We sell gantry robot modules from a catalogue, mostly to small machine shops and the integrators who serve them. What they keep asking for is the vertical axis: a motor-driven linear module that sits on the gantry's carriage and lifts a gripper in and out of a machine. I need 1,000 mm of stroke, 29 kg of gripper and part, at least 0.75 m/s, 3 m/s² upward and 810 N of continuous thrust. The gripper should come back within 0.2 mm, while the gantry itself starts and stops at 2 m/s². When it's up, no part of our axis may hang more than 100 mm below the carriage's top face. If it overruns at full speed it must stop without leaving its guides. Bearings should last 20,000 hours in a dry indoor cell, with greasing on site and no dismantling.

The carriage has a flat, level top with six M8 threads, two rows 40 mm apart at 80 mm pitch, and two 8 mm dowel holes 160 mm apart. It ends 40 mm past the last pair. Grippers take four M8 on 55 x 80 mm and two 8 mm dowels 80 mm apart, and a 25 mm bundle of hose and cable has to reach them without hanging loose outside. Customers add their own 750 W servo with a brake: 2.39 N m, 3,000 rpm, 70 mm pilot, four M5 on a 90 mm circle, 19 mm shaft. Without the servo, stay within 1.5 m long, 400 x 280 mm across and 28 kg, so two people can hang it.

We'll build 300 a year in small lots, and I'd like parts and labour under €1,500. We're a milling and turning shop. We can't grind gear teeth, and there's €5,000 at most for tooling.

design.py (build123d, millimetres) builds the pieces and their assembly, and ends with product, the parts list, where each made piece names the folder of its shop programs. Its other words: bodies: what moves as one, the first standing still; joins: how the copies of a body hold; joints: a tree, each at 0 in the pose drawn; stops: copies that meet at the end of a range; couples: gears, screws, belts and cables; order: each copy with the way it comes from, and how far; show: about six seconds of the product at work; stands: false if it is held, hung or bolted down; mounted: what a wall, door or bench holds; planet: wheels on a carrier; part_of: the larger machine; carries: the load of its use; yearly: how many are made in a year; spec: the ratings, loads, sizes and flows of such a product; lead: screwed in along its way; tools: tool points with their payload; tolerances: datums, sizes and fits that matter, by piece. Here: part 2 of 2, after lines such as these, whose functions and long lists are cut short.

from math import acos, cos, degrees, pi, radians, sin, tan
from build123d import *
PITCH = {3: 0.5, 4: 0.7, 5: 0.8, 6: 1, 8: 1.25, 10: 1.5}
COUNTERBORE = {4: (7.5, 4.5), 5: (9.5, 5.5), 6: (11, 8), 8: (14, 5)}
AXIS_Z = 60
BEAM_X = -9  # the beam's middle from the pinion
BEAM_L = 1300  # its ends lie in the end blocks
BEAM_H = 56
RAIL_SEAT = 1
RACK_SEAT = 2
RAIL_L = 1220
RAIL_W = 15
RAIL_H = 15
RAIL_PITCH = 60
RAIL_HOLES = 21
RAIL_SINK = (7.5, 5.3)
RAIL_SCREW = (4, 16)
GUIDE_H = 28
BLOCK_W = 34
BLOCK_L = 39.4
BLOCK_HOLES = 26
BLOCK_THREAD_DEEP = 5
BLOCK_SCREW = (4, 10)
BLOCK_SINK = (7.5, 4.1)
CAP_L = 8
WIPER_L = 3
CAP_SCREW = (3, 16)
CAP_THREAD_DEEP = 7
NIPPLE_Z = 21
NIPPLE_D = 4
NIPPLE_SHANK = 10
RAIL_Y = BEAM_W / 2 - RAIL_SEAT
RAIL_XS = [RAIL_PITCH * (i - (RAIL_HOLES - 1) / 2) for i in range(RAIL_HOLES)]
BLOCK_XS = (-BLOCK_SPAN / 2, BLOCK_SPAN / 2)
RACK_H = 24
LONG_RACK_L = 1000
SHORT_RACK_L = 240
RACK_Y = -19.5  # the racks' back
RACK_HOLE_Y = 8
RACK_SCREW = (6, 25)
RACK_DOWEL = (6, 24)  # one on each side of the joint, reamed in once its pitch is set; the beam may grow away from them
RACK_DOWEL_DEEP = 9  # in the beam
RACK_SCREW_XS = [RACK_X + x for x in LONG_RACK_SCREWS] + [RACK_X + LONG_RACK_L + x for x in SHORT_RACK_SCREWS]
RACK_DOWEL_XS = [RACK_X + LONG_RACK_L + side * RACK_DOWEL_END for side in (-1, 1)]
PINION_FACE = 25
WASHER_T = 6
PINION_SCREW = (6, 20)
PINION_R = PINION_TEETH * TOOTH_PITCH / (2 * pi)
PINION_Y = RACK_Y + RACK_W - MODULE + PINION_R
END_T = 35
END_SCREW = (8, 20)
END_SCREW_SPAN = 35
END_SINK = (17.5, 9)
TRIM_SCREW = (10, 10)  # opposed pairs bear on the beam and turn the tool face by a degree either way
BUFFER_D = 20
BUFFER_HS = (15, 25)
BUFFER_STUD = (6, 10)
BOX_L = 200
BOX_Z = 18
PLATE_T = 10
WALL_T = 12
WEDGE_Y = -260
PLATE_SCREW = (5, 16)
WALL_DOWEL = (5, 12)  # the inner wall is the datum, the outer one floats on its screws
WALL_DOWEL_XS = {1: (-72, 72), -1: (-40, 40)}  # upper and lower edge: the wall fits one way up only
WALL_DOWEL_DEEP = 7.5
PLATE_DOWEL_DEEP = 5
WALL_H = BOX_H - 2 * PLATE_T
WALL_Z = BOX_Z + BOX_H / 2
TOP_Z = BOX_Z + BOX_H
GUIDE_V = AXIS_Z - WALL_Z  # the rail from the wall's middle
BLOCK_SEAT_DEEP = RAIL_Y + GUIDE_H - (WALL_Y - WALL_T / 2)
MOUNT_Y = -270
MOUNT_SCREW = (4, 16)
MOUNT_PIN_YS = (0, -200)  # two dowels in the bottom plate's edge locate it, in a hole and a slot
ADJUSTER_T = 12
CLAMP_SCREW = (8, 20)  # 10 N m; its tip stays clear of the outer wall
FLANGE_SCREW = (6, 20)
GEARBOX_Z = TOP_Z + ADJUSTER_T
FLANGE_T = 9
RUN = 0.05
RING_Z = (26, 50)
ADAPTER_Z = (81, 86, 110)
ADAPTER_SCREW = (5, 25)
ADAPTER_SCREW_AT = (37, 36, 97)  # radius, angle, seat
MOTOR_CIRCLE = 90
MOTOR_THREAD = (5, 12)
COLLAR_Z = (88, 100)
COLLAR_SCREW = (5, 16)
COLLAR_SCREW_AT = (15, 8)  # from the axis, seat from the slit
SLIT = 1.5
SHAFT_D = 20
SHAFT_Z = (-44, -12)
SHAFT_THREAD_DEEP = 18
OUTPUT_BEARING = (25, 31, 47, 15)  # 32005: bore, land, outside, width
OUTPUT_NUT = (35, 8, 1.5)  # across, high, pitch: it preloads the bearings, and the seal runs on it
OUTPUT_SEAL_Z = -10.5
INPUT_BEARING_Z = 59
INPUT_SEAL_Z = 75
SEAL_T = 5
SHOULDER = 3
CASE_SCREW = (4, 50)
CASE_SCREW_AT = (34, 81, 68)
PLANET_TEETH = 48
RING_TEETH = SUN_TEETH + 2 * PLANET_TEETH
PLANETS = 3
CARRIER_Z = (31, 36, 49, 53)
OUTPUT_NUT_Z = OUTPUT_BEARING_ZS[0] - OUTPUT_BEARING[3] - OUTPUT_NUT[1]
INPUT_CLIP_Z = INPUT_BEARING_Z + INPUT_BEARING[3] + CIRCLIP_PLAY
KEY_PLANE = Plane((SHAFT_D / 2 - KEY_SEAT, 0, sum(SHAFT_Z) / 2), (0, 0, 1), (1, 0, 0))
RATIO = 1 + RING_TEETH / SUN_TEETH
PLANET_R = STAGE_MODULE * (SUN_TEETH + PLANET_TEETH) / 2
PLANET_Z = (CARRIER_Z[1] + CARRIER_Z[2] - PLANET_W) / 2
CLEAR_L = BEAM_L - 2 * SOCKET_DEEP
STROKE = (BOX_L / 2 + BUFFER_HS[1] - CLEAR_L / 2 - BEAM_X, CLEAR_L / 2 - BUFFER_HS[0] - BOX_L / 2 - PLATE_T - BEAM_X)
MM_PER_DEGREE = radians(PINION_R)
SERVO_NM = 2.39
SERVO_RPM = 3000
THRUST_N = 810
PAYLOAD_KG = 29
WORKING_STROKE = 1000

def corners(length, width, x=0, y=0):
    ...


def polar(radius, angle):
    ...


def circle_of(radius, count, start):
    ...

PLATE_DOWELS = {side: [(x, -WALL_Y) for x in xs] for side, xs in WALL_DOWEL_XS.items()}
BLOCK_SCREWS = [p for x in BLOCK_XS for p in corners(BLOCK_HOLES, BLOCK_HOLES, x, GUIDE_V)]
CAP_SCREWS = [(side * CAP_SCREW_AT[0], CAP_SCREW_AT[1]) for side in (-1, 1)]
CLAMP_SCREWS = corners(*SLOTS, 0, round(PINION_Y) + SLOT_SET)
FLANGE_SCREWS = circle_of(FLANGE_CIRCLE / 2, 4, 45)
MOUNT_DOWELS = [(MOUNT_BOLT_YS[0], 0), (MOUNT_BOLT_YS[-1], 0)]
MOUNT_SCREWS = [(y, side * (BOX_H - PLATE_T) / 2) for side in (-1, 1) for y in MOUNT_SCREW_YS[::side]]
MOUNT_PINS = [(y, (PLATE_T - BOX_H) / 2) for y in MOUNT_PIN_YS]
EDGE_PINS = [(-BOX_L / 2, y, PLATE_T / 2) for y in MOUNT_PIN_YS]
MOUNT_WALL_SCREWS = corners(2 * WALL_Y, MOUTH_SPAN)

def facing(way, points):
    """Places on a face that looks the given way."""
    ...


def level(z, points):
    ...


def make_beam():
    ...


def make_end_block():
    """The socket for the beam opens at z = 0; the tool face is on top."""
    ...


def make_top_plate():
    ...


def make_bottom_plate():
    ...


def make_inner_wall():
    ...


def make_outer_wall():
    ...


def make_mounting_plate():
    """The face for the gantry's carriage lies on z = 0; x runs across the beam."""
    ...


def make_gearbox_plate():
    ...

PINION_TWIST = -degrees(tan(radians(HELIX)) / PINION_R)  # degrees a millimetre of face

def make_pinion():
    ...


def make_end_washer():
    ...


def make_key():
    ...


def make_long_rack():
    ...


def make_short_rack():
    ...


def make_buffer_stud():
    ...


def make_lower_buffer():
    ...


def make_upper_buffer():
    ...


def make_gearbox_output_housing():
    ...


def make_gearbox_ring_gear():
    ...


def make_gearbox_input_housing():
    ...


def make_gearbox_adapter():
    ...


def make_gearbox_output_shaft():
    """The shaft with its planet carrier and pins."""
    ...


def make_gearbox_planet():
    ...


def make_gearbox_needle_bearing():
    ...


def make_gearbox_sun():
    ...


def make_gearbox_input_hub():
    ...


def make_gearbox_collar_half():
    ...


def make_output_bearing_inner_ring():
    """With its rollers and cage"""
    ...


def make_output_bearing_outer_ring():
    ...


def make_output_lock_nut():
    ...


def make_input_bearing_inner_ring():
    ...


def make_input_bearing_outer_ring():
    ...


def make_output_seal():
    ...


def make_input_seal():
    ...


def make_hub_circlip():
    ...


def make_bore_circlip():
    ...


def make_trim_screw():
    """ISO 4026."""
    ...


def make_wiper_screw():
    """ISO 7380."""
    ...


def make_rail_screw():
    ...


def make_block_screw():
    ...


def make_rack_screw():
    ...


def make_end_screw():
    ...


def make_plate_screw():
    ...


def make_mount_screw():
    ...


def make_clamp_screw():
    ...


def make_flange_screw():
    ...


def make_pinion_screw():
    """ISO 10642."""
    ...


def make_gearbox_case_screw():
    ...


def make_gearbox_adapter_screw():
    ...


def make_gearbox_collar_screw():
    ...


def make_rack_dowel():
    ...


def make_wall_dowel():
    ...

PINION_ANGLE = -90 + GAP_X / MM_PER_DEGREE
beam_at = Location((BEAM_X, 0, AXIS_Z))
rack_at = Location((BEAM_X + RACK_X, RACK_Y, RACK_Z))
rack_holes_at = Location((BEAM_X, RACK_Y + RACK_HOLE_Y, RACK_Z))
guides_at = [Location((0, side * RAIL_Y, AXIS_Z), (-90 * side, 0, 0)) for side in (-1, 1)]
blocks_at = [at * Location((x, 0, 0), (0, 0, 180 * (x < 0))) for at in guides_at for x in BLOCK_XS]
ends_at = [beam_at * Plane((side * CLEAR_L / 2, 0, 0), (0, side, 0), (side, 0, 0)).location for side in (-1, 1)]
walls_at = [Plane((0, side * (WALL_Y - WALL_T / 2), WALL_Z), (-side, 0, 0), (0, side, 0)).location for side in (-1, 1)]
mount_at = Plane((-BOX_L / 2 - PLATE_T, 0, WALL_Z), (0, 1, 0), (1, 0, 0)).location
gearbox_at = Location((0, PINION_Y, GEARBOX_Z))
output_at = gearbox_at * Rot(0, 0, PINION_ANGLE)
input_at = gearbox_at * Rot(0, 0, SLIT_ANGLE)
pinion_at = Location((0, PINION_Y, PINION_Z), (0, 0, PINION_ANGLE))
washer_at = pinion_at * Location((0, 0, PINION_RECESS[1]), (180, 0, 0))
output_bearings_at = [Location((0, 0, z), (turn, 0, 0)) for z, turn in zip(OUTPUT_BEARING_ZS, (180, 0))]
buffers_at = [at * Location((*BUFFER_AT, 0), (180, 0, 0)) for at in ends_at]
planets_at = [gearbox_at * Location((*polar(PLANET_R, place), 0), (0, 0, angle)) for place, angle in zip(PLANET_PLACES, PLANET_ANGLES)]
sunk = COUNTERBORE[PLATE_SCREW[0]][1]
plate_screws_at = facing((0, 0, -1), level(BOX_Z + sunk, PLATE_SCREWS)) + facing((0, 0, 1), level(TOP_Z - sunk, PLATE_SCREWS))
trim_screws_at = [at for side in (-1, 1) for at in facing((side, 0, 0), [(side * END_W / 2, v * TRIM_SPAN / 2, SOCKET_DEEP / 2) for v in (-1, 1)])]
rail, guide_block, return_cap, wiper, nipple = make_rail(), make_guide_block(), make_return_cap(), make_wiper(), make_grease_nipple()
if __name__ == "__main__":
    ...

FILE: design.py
    end_block, planet, needles, collar_half = make_end_block(), make_gearbox_planet(), make_gearbox_needle_bearing(), make_gearbox_collar_half()
    output_inner, output_outer = make_output_bearing_inner_ring(), make_output_bearing_outer_ring()
    rail_screw, block_screw, rack_screw, end_screw, trim_screw = make_rail_screw(), make_block_screw(), make_rack_screw(), make_end_screw(), make_trim_screw()
    plate_screw, mount_screw, clamp_screw, flange_screw = make_plate_screw(), make_mount_screw(), make_clamp_screw(), make_flange_screw()
    case_screw, adapter_screw, collar_screw = make_gearbox_case_screw(), make_gearbox_adapter_screw(), make_gearbox_collar_screw()
    wiper_screw, rack_dowel, wall_dowel, buffer_stud = make_wiper_screw(), make_rack_dowel(), make_wall_dowel(), make_buffer_stud()

    assembly = Compound(children=[
        mount_at * make_mounting_plate(),  # Mounting plate-1
        Location((0, 0, TOP_Z - PLATE_T)) * make_top_plate(),  # Top plate-1
        Location((0, 0, BOX_Z)) * make_bottom_plate(),  # Bottom plate-1
        walls_at[0] * make_inner_wall(),  # Inner wall-1
        walls_at[1] * make_outer_wall(),  # Outer wall-1
        *[at * wall_dowel for side in (-1, 1) for at in facing((0, 0, side), level(WALL_Z + side * (WALL_H / 2 - WALL_DOWEL_DEEP), PLATE_DOWELS[side]))],  # Wall dowel
        *[Pos(WALL_DOWEL_DEEP, 0, BOX_Z) * at * wall_dowel for at in facing((-1, 0, 0), EDGE_PINS)],  # Wall dowel
        *[at * plate_screw for at in plate_screws_at],  # Plate screw
        *[mount_at * at * plate_screw for at in facing((0, 0, -1), level(sunk, MOUNT_WALL_SCREWS))],  # Plate screw
        *[mount_at * at * mount_screw for at in facing((0, 0, -1), level(COUNTERBORE[MOUNT_SCREW[0]][1], MOUNT_SCREWS))],  # Mount screw
        *[at * guide_block for at in blocks_at],  # Guide block
        *[at * Pos(side * (BLOCK_L + CAP_L) / 2, 0, 0) * return_cap for at in blocks_at for side in (-1, 1)],  # Return cap
        *[at * Pos(side * ((BLOCK_L + WIPER_L) / 2 + CAP_L), 0, 0) * wiper for at in blocks_at for side in (-1, 1)],  # Wiper
        *[at * Location((BLOCK_L / 2 + CAP_L + WIPER_L, 0, NIPPLE_Z), (0, 90, 0)) * nipple for at in blocks_at],  # Grease nipple
        *[at * Location((side * (BLOCK_L / 2 + CAP_L + WIPER_L), y, z), (0, side * 90, 0)) * wiper_screw for at in blocks_at for side in (-1, 1) for y, z in CAP_SCREWS],  # Wiper screw
        *[at * Pos(x, v, WALL_T - BLOCK_SINK[1]) * block_screw for at in walls_at for x, v in BLOCK_SCREWS],  # Block screw
        Location((0, PINION_Y, TOP_Z)) * make_gearbox_plate(),  # Gearbox plate-1
        *[Location((x, y, GEARBOX_Z)) * clamp_screw for x, y in CLAMP_SCREWS],  # Clamp screw
        *[gearbox_at * Pos(x, y, FLANGE_T) * flange_screw for x, y in FLANGE_SCREWS],  # Flange screw
        gearbox_at * make_gearbox_output_housing(),  # Gearbox output housing-1
        gearbox_at * make_gearbox_ring_gear(),  # Gearbox ring gear-1
        gearbox_at * make_gearbox_input_housing(),  # Gearbox input housing-1
        gearbox_at * make_gearbox_adapter(),  # Gearbox adapter-1
        *[gearbox_at * Pos(x, y, CASE_SCREW_AT[2]) * case_screw for x, y in circle_of(CASE_SCREW_AT[0], 4, CASE_SCREW_AT[1])],  # Gearbox case screw
        *[gearbox_at * Pos(x, y, ADAPTER_SCREW_AT[2]) * adapter_screw for x, y in circle_of(ADAPTER_SCREW_AT[0], 4, ADAPTER_SCREW_AT[1])],  # Gearbox adapter screw
        *[gearbox_at * at * output_outer for at in output_bearings_at],  # Output bearing outer ring
        *[output_at * at * output_inner for at in output_bearings_at],  # Output bearing inner ring
        gearbox_at * Pos(0, 0, OUTPUT_SEAL_Z) * make_output_seal(),  # Output seal-1
        output_at * Pos(0, 0, OUTPUT_NUT_Z) * make_output_lock_nut(),  # Output lock nut-1
        output_at * make_gearbox_output_shaft(),  # Gearbox output shaft-1
        *[at * Pos(0, 0, PLANET_Z) * planet for at in planets_at],  # Gearbox planet
        *[at * Pos(0, 0, CARRIER_Z[1] + RUN) * needles for at in planets_at],  # Gearbox needle bearing
        input_at * make_gearbox_sun(),  # Gearbox sun-1
        input_at * make_gearbox_input_hub(),  # Gearbox input hub-1
        gearbox_at * Pos(0, 0, INPUT_BEARING_Z) * make_input_bearing_outer_ring(),  # Input bearing outer ring-1
        input_at * Pos(0, 0, INPUT_BEARING_Z) * make_input_bearing_inner_ring(),  # Input bearing inner ring-1
        input_at * Pos(0, 0, INPUT_CLIP_Z) * make_hub_circlip(),  # Hub circlip-1
        gearbox_at * Pos(0, 0, INPUT_CLIP_Z) * make_bore_circlip(),  # Bore circlip-1
        gearbox_at * Location((0, 0, INPUT_SEAL_Z + SEAL_T), (180, 0, 0)) * make_input_seal(),  # Input seal-1
        *[input_at * Rot(0, 0, a) * collar_half for a in (0, 180)],  # Gearbox collar half
        *[input_at * Rot(0, 0, a) * Location((*COLLAR_SCREW_AT, sum(COLLAR_Z) / 2), (-90, 0, 0)) * collar_screw for a in (0, 180)],  # Gearbox collar screw
        output_at * KEY_PLANE.location * make_key(),  # Key-1
        pinion_at * make_pinion(),  # Pinion-1
        washer_at * make_end_washer(),  # End washer-1
        washer_at * Pos(0, 0, WASHER_T) * make_pinion_screw(),  # Pinion screw, thread lock-1
        beam_at * make_beam(),  # Beam-1
        *[at * Pos(BEAM_X, 0, 0) * rail for at in guides_at],  # Rail
        *[at * Pos(BEAM_X + x, 0, RAIL_H - RAIL_SINK[1]) * rail_screw for at in guides_at for x in RAIL_XS],  # Rail screw
        rack_at * make_long_rack(),  # Long rack-1
        rack_at * Pos(LONG_RACK_L, 0, 0) * make_short_rack(),  # Short rack-1
        *[rack_holes_at * Pos(x, 0, RACK_H - COUNTERBORE[RACK_SCREW[0]][1]) * rack_screw for x in RACK_SCREW_XS],  # Rack screw
        *[rack_holes_at * Pos(x, 0, -RACK_DOWEL_DEEP) * rack_dowel for x in RACK_DOWEL_XS],  # Rack dowel
        *[at * end_block for at in ends_at],  # End block
        *[at * Pos(x, y, END_T - END_SINK[1]) * end_screw for at in ends_at for x, y in corners(END_SCREW_SPAN, END_SCREW_SPAN)],  # End screw
        *[end * at * trim_screw for end in ends_at for at in trim_screws_at],  # Trim screw
        buffers_at[0] * buffer_stud,  # Lower buffer stud-1
        buffers_at[1] * buffer_stud,  # Upper buffer stud-1
        buffers_at[0] * make_lower_buffer(),  # Lower buffer-1
        buffers_at[1] * make_upper_buffer(),  # Upper buffer-1
    ])


def copies(name, last, first=1):
    return [f"{name}-{i}" for i in range(first, last + 1)]


def put(names, way, travel):
    return {"put": names, "from": way, "travel": travel}


def tapped(d, points, z0, z1):
    return [{"male": False, "d": d, "pitch": PITCH[d], "from": [x, y, z0], "to": [x, y, z1]} for x, y in points]


def tapped_along(d, points, x0, x1):
    return [{"male": False, "d": d, "pitch": PITCH[d], "from": [x0, y, z], "to": [x1, y, z]} for y, z in points]


def shank(d, length):
    return [{"male": True, "d": d, "pitch": PITCH[d], "from": [0, 0, 0], "to": [0, 0, -length]}]


def located(*at):
    return {"at": list(at), "size": "H7", "position": 0.06}


def seated(*at, within=0.05):
    return {"at": list(at), "place": within}


def aligning(*at):
    """A face that lines up the guides, finished in one set-up with its fellows."""
    return seated(*at, within=0.02)


def slot_flanks(points, z):
    return [[x, y + side * WALL_DOWEL[0] / 2, z] for x, y in points for side in (-1, 1)]


def drawing(datums, *features):
    return {"general": "ISO 2768-mK", "datums": datums, "features": list(features)}


def anodised(folder, material="aluminium 6061-T6"):
    return {"folder": folder, "material": material, "finish": "#1e1e22 anodised"}


def socket_screw(size):
    return {"bought": "ISO4762 M%dx%d" % size, "finish": "nickel"}


def of_gearbox(material, finish, grams, **more):
    """A part of the one bought gearbox, which comes assembled and greased; its mass is an estimate."""
    return {"bought": "planetary gearbox, frame 80, 10:1, 40 N m, output on taper rollers, for a 750 W servo", "material": material, "finish": finish, "grams": grams, **more}


def of_block(material, finish, grams, **more):
    return {"bought": "profile rail carriage 15, standard, 11.4 kN", "material": material, "finish": finish, "grams": grams, **more}


def of_buffer(high, material, finish, grams, **more):
    return {"bought": f"polyurethane stop buffer {BUFFER_D} x {high}, 95 Shore A, bonded to an M6 x 10 stud", "material": material, "finish": finish, "grams": grams, **more}


def ground_rack(length, grams):
    return {"bought": f"helical rack, module 2, 19.53 deg right hand, 24 x 24 x {length}, teeth hardened and ground, quality 6", "material": "steel C45", "finish": "ground steel", "grams": grams}


def block_unit(n):
    return [f"Guide block-{n}", *copies("Return cap", 2 * n, 2 * n - 1), *copies("Wiper", 2 * n, 2 * n - 1), *copies("Wiper screw", 4 * n, 4 * n - 3), f"Grease nipple-{n}"]


UP, DOWN, LEFT, RIGHT, FRONT, BACK = [0, 0, 1], [0, 0, -1], [-1, 0, 0], [1, 0, 0], [0, -1, 0], [0, 1, 0]
DRIVE_AT = [0, PINION_Y, GEARBOX_Z]
WALL_DATUMS = [[BLOCK_XS[0], GUIDE_V, BLOCK_SEAT_DEEP], [0, -WALL_H / 2, WALL_T / 2], [-BOX_L / 2, 0, WALL_T / 2]]
WALL_FACES = [*[aligning(x, GUIDE_V, BLOCK_SEAT_DEEP) for x in BLOCK_XS], *[aligning(0, side * WALL_H / 2, WALL_T / 2) for side in (-1, 1)]]
PLATE_EDGE = [-BOX_L / 2, sum(MOUNT_PIN_YS) / 2, PLATE_T / 2]
RAIL_FLOORS = [[RAIL_PITCH / 2, side * RAIL_Y, 0] for side in (-1, 1)]
RAIL_SHOULDERS = [[0, side * (RAIL_Y + RAIL_SEAT / 2), -RAIL_W / 2] for side in (-1, 1)]
RACK_FACES = [[0, RACK_Y, (BEAM_H - RACK_SEAT) / 2], [0, 0, BEAM_H / 2 - RACK_SEAT]]
TOP_FLANKS = slot_flanks(PLATE_DOWELS[1], PLATE_DOWEL_DEEP / 2)
BOTTOM_FLANKS = slot_flanks(PLATE_DOWELS[-1], PLATE_T - PLATE_DOWEL_DEEP / 2)
MOUNT_FLANKS = slot_flanks(MOUNT_PINS[1:], PLATE_T - PLATE_DOWEL_DEEP / 2)
MOUNT_PIN_HOLE = [*MOUNT_PINS[0], PLATE_T - PLATE_DOWEL_DEEP / 2]
GEARBOX_CASE = ["Gearbox output housing-1", "Gearbox ring gear-1", "Gearbox input housing-1", *copies("Gearbox case screw", 4),
                *copies("Output bearing outer ring", 2), "Input bearing outer ring-1", "Bore circlip-1", "Output seal-1", "Input seal-1"]
GEARBOX_OUTPUT = ["Gearbox output shaft-1", *copies("Output bearing inner ring", 2), "Output lock nut-1"]
GEARBOX_INPUT = ["Gearbox input hub-1", "Gearbox sun-1", "Input bearing inner ring-1", "Hub circlip-1", *copies("Gearbox collar half", 2), *copies("Gearbox collar screw", 2)]
GEARBOX_PLANETS = {f"planet {n}": [f"Gearbox planet-{n}", f"Gearbox needle bearing-{n}"] for n in range(1, PLANETS + 1)}

product = {
    "name": "Rack-and-pinion linear axis with two rails, 1000 mm stroke",
    "yearly": 300,
    "pieces": {
        "Beam": anodised("beam", "aluminium 6063-T6"),
        "End block": anodised("end_block"),
        "Top plate": anodised("top_plate"),
        "Bottom plate": anodised("bottom_plate"),
        "Inner wall": anodised("inner_wall"),
        "Outer wall": anodised("outer_wall"),
        "Mounting plate": anodised("mounting_plate"),
        "Gearbox plate": anodised("gearbox_plate"),
        "Pinion": {"folder": "pinion", "material": "alloy steel 42CrMo4", "finish": "blackened steel"},
        "End washer": {"folder": "end_washer", "material": "steel C45", "finish": "blackened steel"},
        "Long rack": ground_rack(LONG_RACK_L, 4010),
        "Short rack": ground_rack(SHORT_RACK_L, 980),  # cut to length by its supplier
        "Lower buffer": of_buffer(BUFFER_HS[0], "polyurethane rubber", "black rubber", 5),
        "Lower buffer stud": of_buffer(BUFFER_HS[0], "steel", "blackened steel", 6, threads=shank(*BUFFER_STUD)),
        "Upper buffer": of_buffer(BUFFER_HS[1], "polyurethane rubber", "black rubber", 9),
        "Upper buffer stud": of_buffer(BUFFER_HS[1], "steel", "blackened steel", 6, threads=shank(*BUFFER_STUD)),
        "Rail": {"bought": f"profile rail 15, {RAIL_L} long", "material": "bearing steel", "finish": "ground steel", "grams": 1770},
        "Guide block": of_block("bearing steel", "ground steel", 164, threads=tapped(BLOCK_SCREW[0], corners(BLOCK_HOLES, BLOCK_HOLES), GUIDE_H, GUIDE_H - BLOCK_THREAD_DEEP)
                                + [hole for side in (-1, 1) for hole in tapped_along(CAP_SCREW[0], CAP_SCREWS, side * BLOCK_L / 2, side * (BLOCK_L / 2 - CAP_THREAD_DEEP))]),
        "Return cap": of_block("acetal (POM)", "#1fa468 plastic", 6, threads=tapped_along(NIPPLE_D, [(0, NIPPLE_Z)], CAP_L / 2, -CAP_L / 2)),
        "Wiper": of_block("rubber NBR", "black rubber", 2),
        "Grease nipple": of_block("steel", "zinc steel", 1, threads=shank(NIPPLE_D, NIPPLE_SHANK)),
        "Wiper screw": of_block("steel", "blackened steel", 1, threads=shank(*CAP_SCREW)),
        "Gearbox output housing": of_gearbox("aluminium", "aluminium", 305, threads=tapped(CASE_SCREW[0], circle_of(CASE_SCREW_AT[0], 4, CASE_SCREW_AT[1]), RING_Z[0], CASE_SCREW_AT[2] - CASE_SCREW[1] - SHOULDER)),
        "Gearbox ring gear": of_gearbox("alloy steel 42CrMo4", "#6e645f steel", 470),
        "Gearbox input housing": of_gearbox("aluminium", "aluminium", 250, threads=tapped(ADAPTER_SCREW[0], circle_of(ADAPTER_SCREW_AT[0], 4, ADAPTER_SCREW_AT[1]), ADAPTER_Z[0], ADAPTER_SCREW_AT[2] - ADAPTER_SCREW[1] - SHOULDER)),
        "Gearbox adapter": {"bought": "input adapter plate, frame 80, pilot 70, M5 on a 90 circle", "material": "aluminium", "finish": "aluminium", "grams": 225,
                            "threads": tapped(MOTOR_THREAD[0], circle_of(MOTOR_CIRCLE / 2, 4, 45), ADAPTER_Z[2], ADAPTER_Z[2] - MOTOR_THREAD[1])},  # comes loose with the gearbox, to suit the servo
        "Gearbox output shaft": of_gearbox("alloy steel 42CrMo4", "steel", 390, threads=tapped(PINION_SCREW[0], [(0, 0)], SHAFT_Z[0], SHAFT_Z[0] + SHAFT_THREAD_DEEP) + [
            {"male": True, "d": OUTPUT_BEARING[0], "pitch": OUTPUT_NUT[2], "from": [0, 0, SHAFT_Z[1]], "to": [0, 0, OUTPUT_NUT_Z + OUTPUT_NUT[1] + OUTPUT_NUT[2]]}]),
        "Gearbox planet": of_gearbox("case-hardening steel 16MnCr5", "steel", 32),
        "Gearbox needle bearing": of_gearbox("bearing steel", "steel", 3),
        "Gearbox sun": of_gearbox("case-hardening steel 16MnCr5", "steel", 11),
        "Gearbox input hub": of_gearbox("alloy steel 42CrMo4", "#6e645f steel", 140),
        "Gearbox collar half": of_gearbox("steel", "#6e645f steel", 40, threads=[
            {"male": False, "d": COLLAR_SCREW[0], "pitch": PITCH[COLLAR_SCREW[0]], "from": [-COLLAR_SCREW_AT[0], SLIT / 2, sum(COLLAR_Z) / 2], "to": [-COLLAR_SCREW_AT[0], COLLAR_SCREW[1], sum(COLLAR_Z) / 2]}]),
        "Gearbox collar screw": of_gearbox("steel", "blackened steel", 4, threads=shank(*COLLAR_SCREW)),
        "Gearbox case screw": of_gearbox("steel", "blackened steel", 6, threads=shank(*CASE_SCREW)),
        "Gearbox adapter screw": {**socket_screw(ADAPTER_SCREW), "finish": "blackened steel"},
        "Output bearing inner ring": of_gearbox("bearing steel", "steel", 74),
        "Output bearing outer ring": of_gearbox("bearing steel", "steel", 36),
        "Input bearing inner ring": of_gearbox("bearing steel", "steel", 41),
        "Input bearing outer ring": of_gearbox("bearing steel", "steel", 75),
        "Output seal": of_gearbox("rubber NBR", "black rubber", 8),
        "Input seal": of_gearbox("rubber NBR", "black rubber", 10),
        "Output lock nut": of_gearbox("alloy steel 42CrMo4", "ground steel", 29, threads=[{"male": False, "d": OUTPUT_BEARING[0], "pitch": OUTPUT_NUT[2], "from": [0, 0, 0], "to": [0, 0, OUTPUT_NUT[1]]}]),
        "Hub circlip": of_gearbox("spring steel", "blackened steel", 3),
        "Bore circlip": of_gearbox("spring steel", "blackened steel", 5),
        "Key": {"bought": "parallel key DIN6885 A 6 x 6 x 28, steel C45", "material": "steel C45", "finish": "steel", "grams": 8},
        "Rail screw": socket_screw(RAIL_SCREW),
        "Block screw": socket_screw(BLOCK_SCREW),
        "Rack screw": socket_screw(RACK_SCREW),
        "End screw": socket_screw(END_SCREW),
        "Plate screw": socket_screw(PLATE_SCREW),
        "Mount screw": socket_screw(MOUNT_SCREW),
        "Clamp screw": socket_screw(CLAMP_SCREW),
        "Flange screw": socket_screw(FLANGE_SCREW),
        "Pinion screw, thread lock": {"bought": "ISO10642 M%dx%d" % PINION_SCREW, "finish": "nickel"},
        "Trim screw": {"bought": "ISO4026 M%dx%d" % TRIM_SCREW, "finish": "blackened steel"},
        "Rack dowel": {"bought": "ISO2338 %dx%d" % RACK_DOWEL},
        "Wall dowel": {"bought": "ISO2338 %dx%d" % WALL_DOWEL},
    },
    "bodies": {
        "housing": ["Mounting plate-1"],
        "beam": ["Beam-1", *copies("Rail", 2), *copies("Rail screw", 2 * RAIL_HOLES), "Long rack-1", "Short rack-1", *copies("Rack screw", 10), *copies("Rack dowel", 2),
                 *copies("End block", 2), *copies("End screw", 8), *copies("Trim screw", 8), "Lower buffer stud-1", "Lower buffer-1", "Upper buffer stud-1", "Upper buffer-1"],
        "output": [*GEARBOX_OUTPUT, "Key-1", "Pinion-1", "End washer-1", "Pinion screw, thread lock-1"],
        "input": GEARBOX_INPUT,
        **GEARBOX_PLANETS,
    },
    # The dowels are m6 in H7, a light drive fit: the racks' are set with retaining compound and the housing's are shut in
    "joins": [["Rack dowel-1", "Long rack-1", "press"], ["Rack dowel-2", "Short rack-1", "press"], *[[pin, "Inner wall-1", "press"] for pin in copies("Wall dowel", 4)],
              *[[pin, "Bottom plate-1", "press"] for pin in copies("Wall dowel", 6, 5)]],
    "joints": [
        {"name": "stroke", "type": "slide", "on": "housing", "moves": "beam", "at": [0, 0, AXIS_Z], "axis": RIGHT, "range": STROKE},
        {"name": "pinion", "type": "hinge", "on": "housing", "moves": "output", "at": DRIVE_AT, "axis": UP},
        {"name": "input", "type": "hinge", "on": "housing", "moves": "input", "at": [0, PINION_Y, GEARBOX_Z + INPUT_BEARING_Z], "axis": UP},
        *[{"name": name, "type": "hinge", "on": "output", "moves": name, "at": [x, PINION_Y + y, GEARBOX_Z + PLANET_Z], "axis": UP}
          for name, (x, y) in zip(GEARBOX_PLANETS, circle_of(PLANET_R, PLANETS, PINION_ANGLE))],
    ],
    # Last-resort stops, 5 past each end of the working stroke. There the rails stand 12.8 out of the wipers, which is the buffers' room to give:
    # an estimated 1 under the resting load, 6 under the servo's peak, and nearly all in a hit at full speed and load (31 J, 7 kN), after which the buffer is renewed.
    "stops": [
        {"joint": "stroke", "at": STROKE[0], "between": ["Upper buffer-1", "Bottom plate-1"]},
        {"joint": "stroke", "at": STROKE[1], "between": ["Lower buffer-1", "Mounting plate-1"]},
    ],
    # Power runs from the input through the pinion to the beam, and below a stroke of -376 the short rack takes over from the long one
    "couples": [
        {"follows": "pinion", "drive": "stroke", "ratio": 1 / MM_PER_DEGREE, "between": ["Pinion-1", "Long rack-1"]},
        {"follows": "input", "drive": "pinion", "ratio": RATIO, "between": ["Gearbox sun-1", "Gearbox planet-1"], "planet": True},
        *[{"follows": name, "drive": "pinion", "ratio": -RING_TEETH / PLANET_TEETH, "between": [parts[0], "Gearbox ring gear-1"], "planet": True} for name, parts in GEARBOX_PLANETS.items()],
    ],
    # The axis is sold bare. Servo, brake, encoder, sensors and their cables are the buyer's, so it has no drives and no supply rail.
    # The rack does not lock itself: upright, the servo's brake holds 1.2 N m. Teeth and mouths are open, so the cell must be guarded.
    "tools": [{"on": "End block-1", "at": [BEAM_X - CLEAR_L / 2 - END_T, 0, AXIS_Z], "payload_kg": PAYLOAD_KG}],
    "order": [
        {"put": ["Beam-1"]},
        put(["Rail-1"], FRONT, 30),
        put(copies("Rail screw", RAIL_HOLES), FRONT, 30),
        put(["Rail-2"], BACK, 30),
        put(copies("Rail screw", 2 * RAIL_HOLES, RAIL_HOLES + 1), BACK, 30),
        put(["Long rack-1"], UP, 30),
        put(copies("Rack screw", 8), UP, 40),  # with thread lock, as all screws that ride on the beam
        put(["Short rack-1"], UP, 30),  # a gauge rack clamped across the joint slides it into pitch, within 0.02
        put(copies("Rack screw", 10, 9), UP, 40),
        put(copies("Rack dowel", 2), UP, 40),  # only now are their holes drilled and reamed, through rack and beam together
        *[put(block_unit(n), way, RAIL_L / 2) for n, way in enumerate((LEFT, RIGHT, LEFT, RIGHT), 1)],
        {"group": "datum wall", "steps": [{"put": ["Inner wall-1"]}, put(copies("Wall dowel", 2), DOWN, 20), put(copies("Wall dowel", 4, 3), UP, 20)]},
        put(["@datum wall"], FRONT, 30),
        put(copies("Block screw", 8), FRONT, 30),
        {"group": "bottom", "steps": [{"put": ["Bottom plate-1"]}, put(copies("Wall dowel", 6, 5), LEFT, 20)]},
        put(["@bottom"], DOWN, 30),
        put(copies("Plate screw", 6), DOWN, 30),  # only snug until the mounting plate has drawn this plate level with the inner wall's end
        put(["Mounting plate-1"], LEFT, BEAM_L / 2),
        put(["Plate screw-21", "Plate screw-24"], LEFT, 30),
        put(copies("Mount screw", 6), LEFT, 30),
        put(["Outer wall-1"], BACK, 30),  # held flat against its blocks while it is screwed on, so that they set its place
        put(copies("Plate screw", 23, 22), LEFT, 30),
        put(copies("Plate screw", 10, 7), DOWN, 30),
        put(["Top plate-1"], UP, 30),
        put(copies("Mount screw", 12, 7), LEFT, 30),
        put(copies("Plate screw", 20, 11), UP, 30),
        put(copies("Block screw", 16, 9), BACK, 30),  # last, so that the outer blocks take their height from their rail
        put(["Gearbox plate-1"], UP, 30),
        put(copies("Clamp screw", 4), UP, 30),  # tightened once the backlash is set at the stroke's tightest place
        {"group": "drive", "steps": [
            {"put": [*GEARBOX_CASE, *GEARBOX_OUTPUT, *GEARBOX_INPUT, *[part for parts in GEARBOX_PLANETS.values() for part in parts]]},
            put(["Key-1"], [*polar(1, PINION_ANGLE), 0], 20),
            put(["Pinion-1"], DOWN, 50),
            put(["End washer-1"], DOWN, 30),
            put(["Pinion screw, thread lock-1"], DOWN, 40),
        ]},
        {**put(["@drive"], UP, 60), "lead": 360 / PINION_TWIST, "at": DRIVE_AT},  # the helical pinion winds itself into mesh
        put(copies("Flange screw", 4), UP, 100),  # straight down, before the adapter covers them
        put(["Gearbox adapter-1"], UP, 30),
        put(copies("Gearbox adapter screw", 4), UP, 40),
        {"group": "tool end", "steps": [{"put": ["End block-1"]}, put(["Lower buffer stud-1", "Lower buffer-1"], RIGHT, 20)]},
        put(["@tool end"], LEFT, 40),
        put(copies("End screw", 4), LEFT, 40),
        {"group": "upper end", "steps": [{"put": ["End block-2"]}, put(["Upper buffer stud-1", "Upper buffer-1"], LEFT, 20)]},
        put(["@upper end"], RIGHT, 50),
        put(copies("End screw", 8, 5), RIGHT, 40),
        put(copies("Trim screw", 6, 3), FRONT, 20),
        put([*copies("Trim screw", 2), *copies("Trim screw", 8, 7)], BACK, 20),
    ],
    "show": [
        {"move": {"stroke": -WORKING_STROKE / 2 - BEAM_X}, "seconds": 1.5},
        {"move": {"stroke": WORKING_STROKE / 2 - BEAM_X}, "seconds": 3},
        {"move": {"stroke": 0}, "seconds": 1.5},
    ],
    "carries": [{"on": ["End block-1"], "newtons": round(9.81 * PAYLOAD_KG)}],
    "tolerances": {
        "Inner wall": drawing(WALL_DATUMS, *WALL_FACES, aligning(*WALL_DATUMS[2]), *[aligning(x, GUIDE_V - BLOCK_W / 2, BLOCK_SEAT_DEEP / 2) for x in BLOCK_XS],
                              *[located(x, side * (WALL_H - WALL_DOWEL_DEEP) / 2, WALL_T / 2) for side, xs in WALL_DOWEL_XS.items() for x in xs]),
        "Outer wall": drawing(WALL_DATUMS, *WALL_FACES),
        "Top plate": drawing([[0, WEDGE_Y / 2, 0], PLATE_EDGE, TOP_FLANKS[0]], *[aligning(*at) for at in (PLATE_EDGE, *TOP_FLANKS)]),
        "Bottom plate": drawing([[0, 0, PLATE_T], PLATE_EDGE, BOTTOM_FLANKS[0]], *[aligning(*at) for at in (PLATE_EDGE, *BOTTOM_FLANKS)],
                                *[{**located(x + WALL_DOWEL_DEEP / 2, y, z), "position": 0.1} for x, y, z in EDGE_PINS]),
        "Mounting plate": drawing([[MOUNT_Y / 2, 0, PLATE_T], MOUNT_PIN_HOLE, MOUNT_FLANKS[0]], *[seated(MOUNT_Y / 2, 0, z) for z in (0, PLATE_T)],
                                  located(*MOUNT_PIN_HOLE), *[aligning(*at) for at in MOUNT_FLANKS], *[located(*at, PLATE_T / 2) for at in MOUNT_DOWELS]),
        "Gearbox plate": {"general": "ISO 2768-mK", "features": [{"at": [0, 0, ADJUSTER_T / 2], "size": "H7"}]},
        "Pinion": {"general": "ISO 2768-mK", "features": [{"at": [-SHAFT_D / 2, 0, PINION_FACE], "size": "H7", "ra": 0.8}]},
        "Beam": drawing([RAIL_FLOORS[0], RAIL_SHOULDERS[0]],  # the seats are parallel from their one set-up; the outer wall and the gearbox plate take up their spacing
                        *[seated(*at, within=0.04) for at in RAIL_FLOORS + RAIL_SHOULDERS + RACK_FACES],
                        *[{"at": [x, RACK_Y + RACK_HOLE_Y, BEAM_H / 2 - RACK_DOWEL_DEEP], "size": "H7"} for x in RACK_DOWEL_XS]),  # these take their place from the racks, at assembly
    },
    "stands": False,  # bolted upright to the gantry's carriage; before that it lies on its end blocks
    "mounted": ["Mounting plate-1"],
    "part_of": "gantry robot",
    "spec": {
        "size": [1330, 342, 250],
        "grams": 22000,
        "rpm": SERVO_RPM,
        "work": [{"drive": "input", "by": "motor", "out": "stroke", "travel": WORKING_STROKE, "newtons": THRUST_N, "rated": 1000 * SERVO_NM}],
        "loads": [{"on": "End block-1", "newtons": THRUST_N, "way": LEFT}, {"joint": "pinion", "newton_metres": THRUST_N * PINION_R / 1000}],
        "mates": [["Gearbox adapter-1", f"PCD {MOTOR_CIRCLE}"]],
    },
}
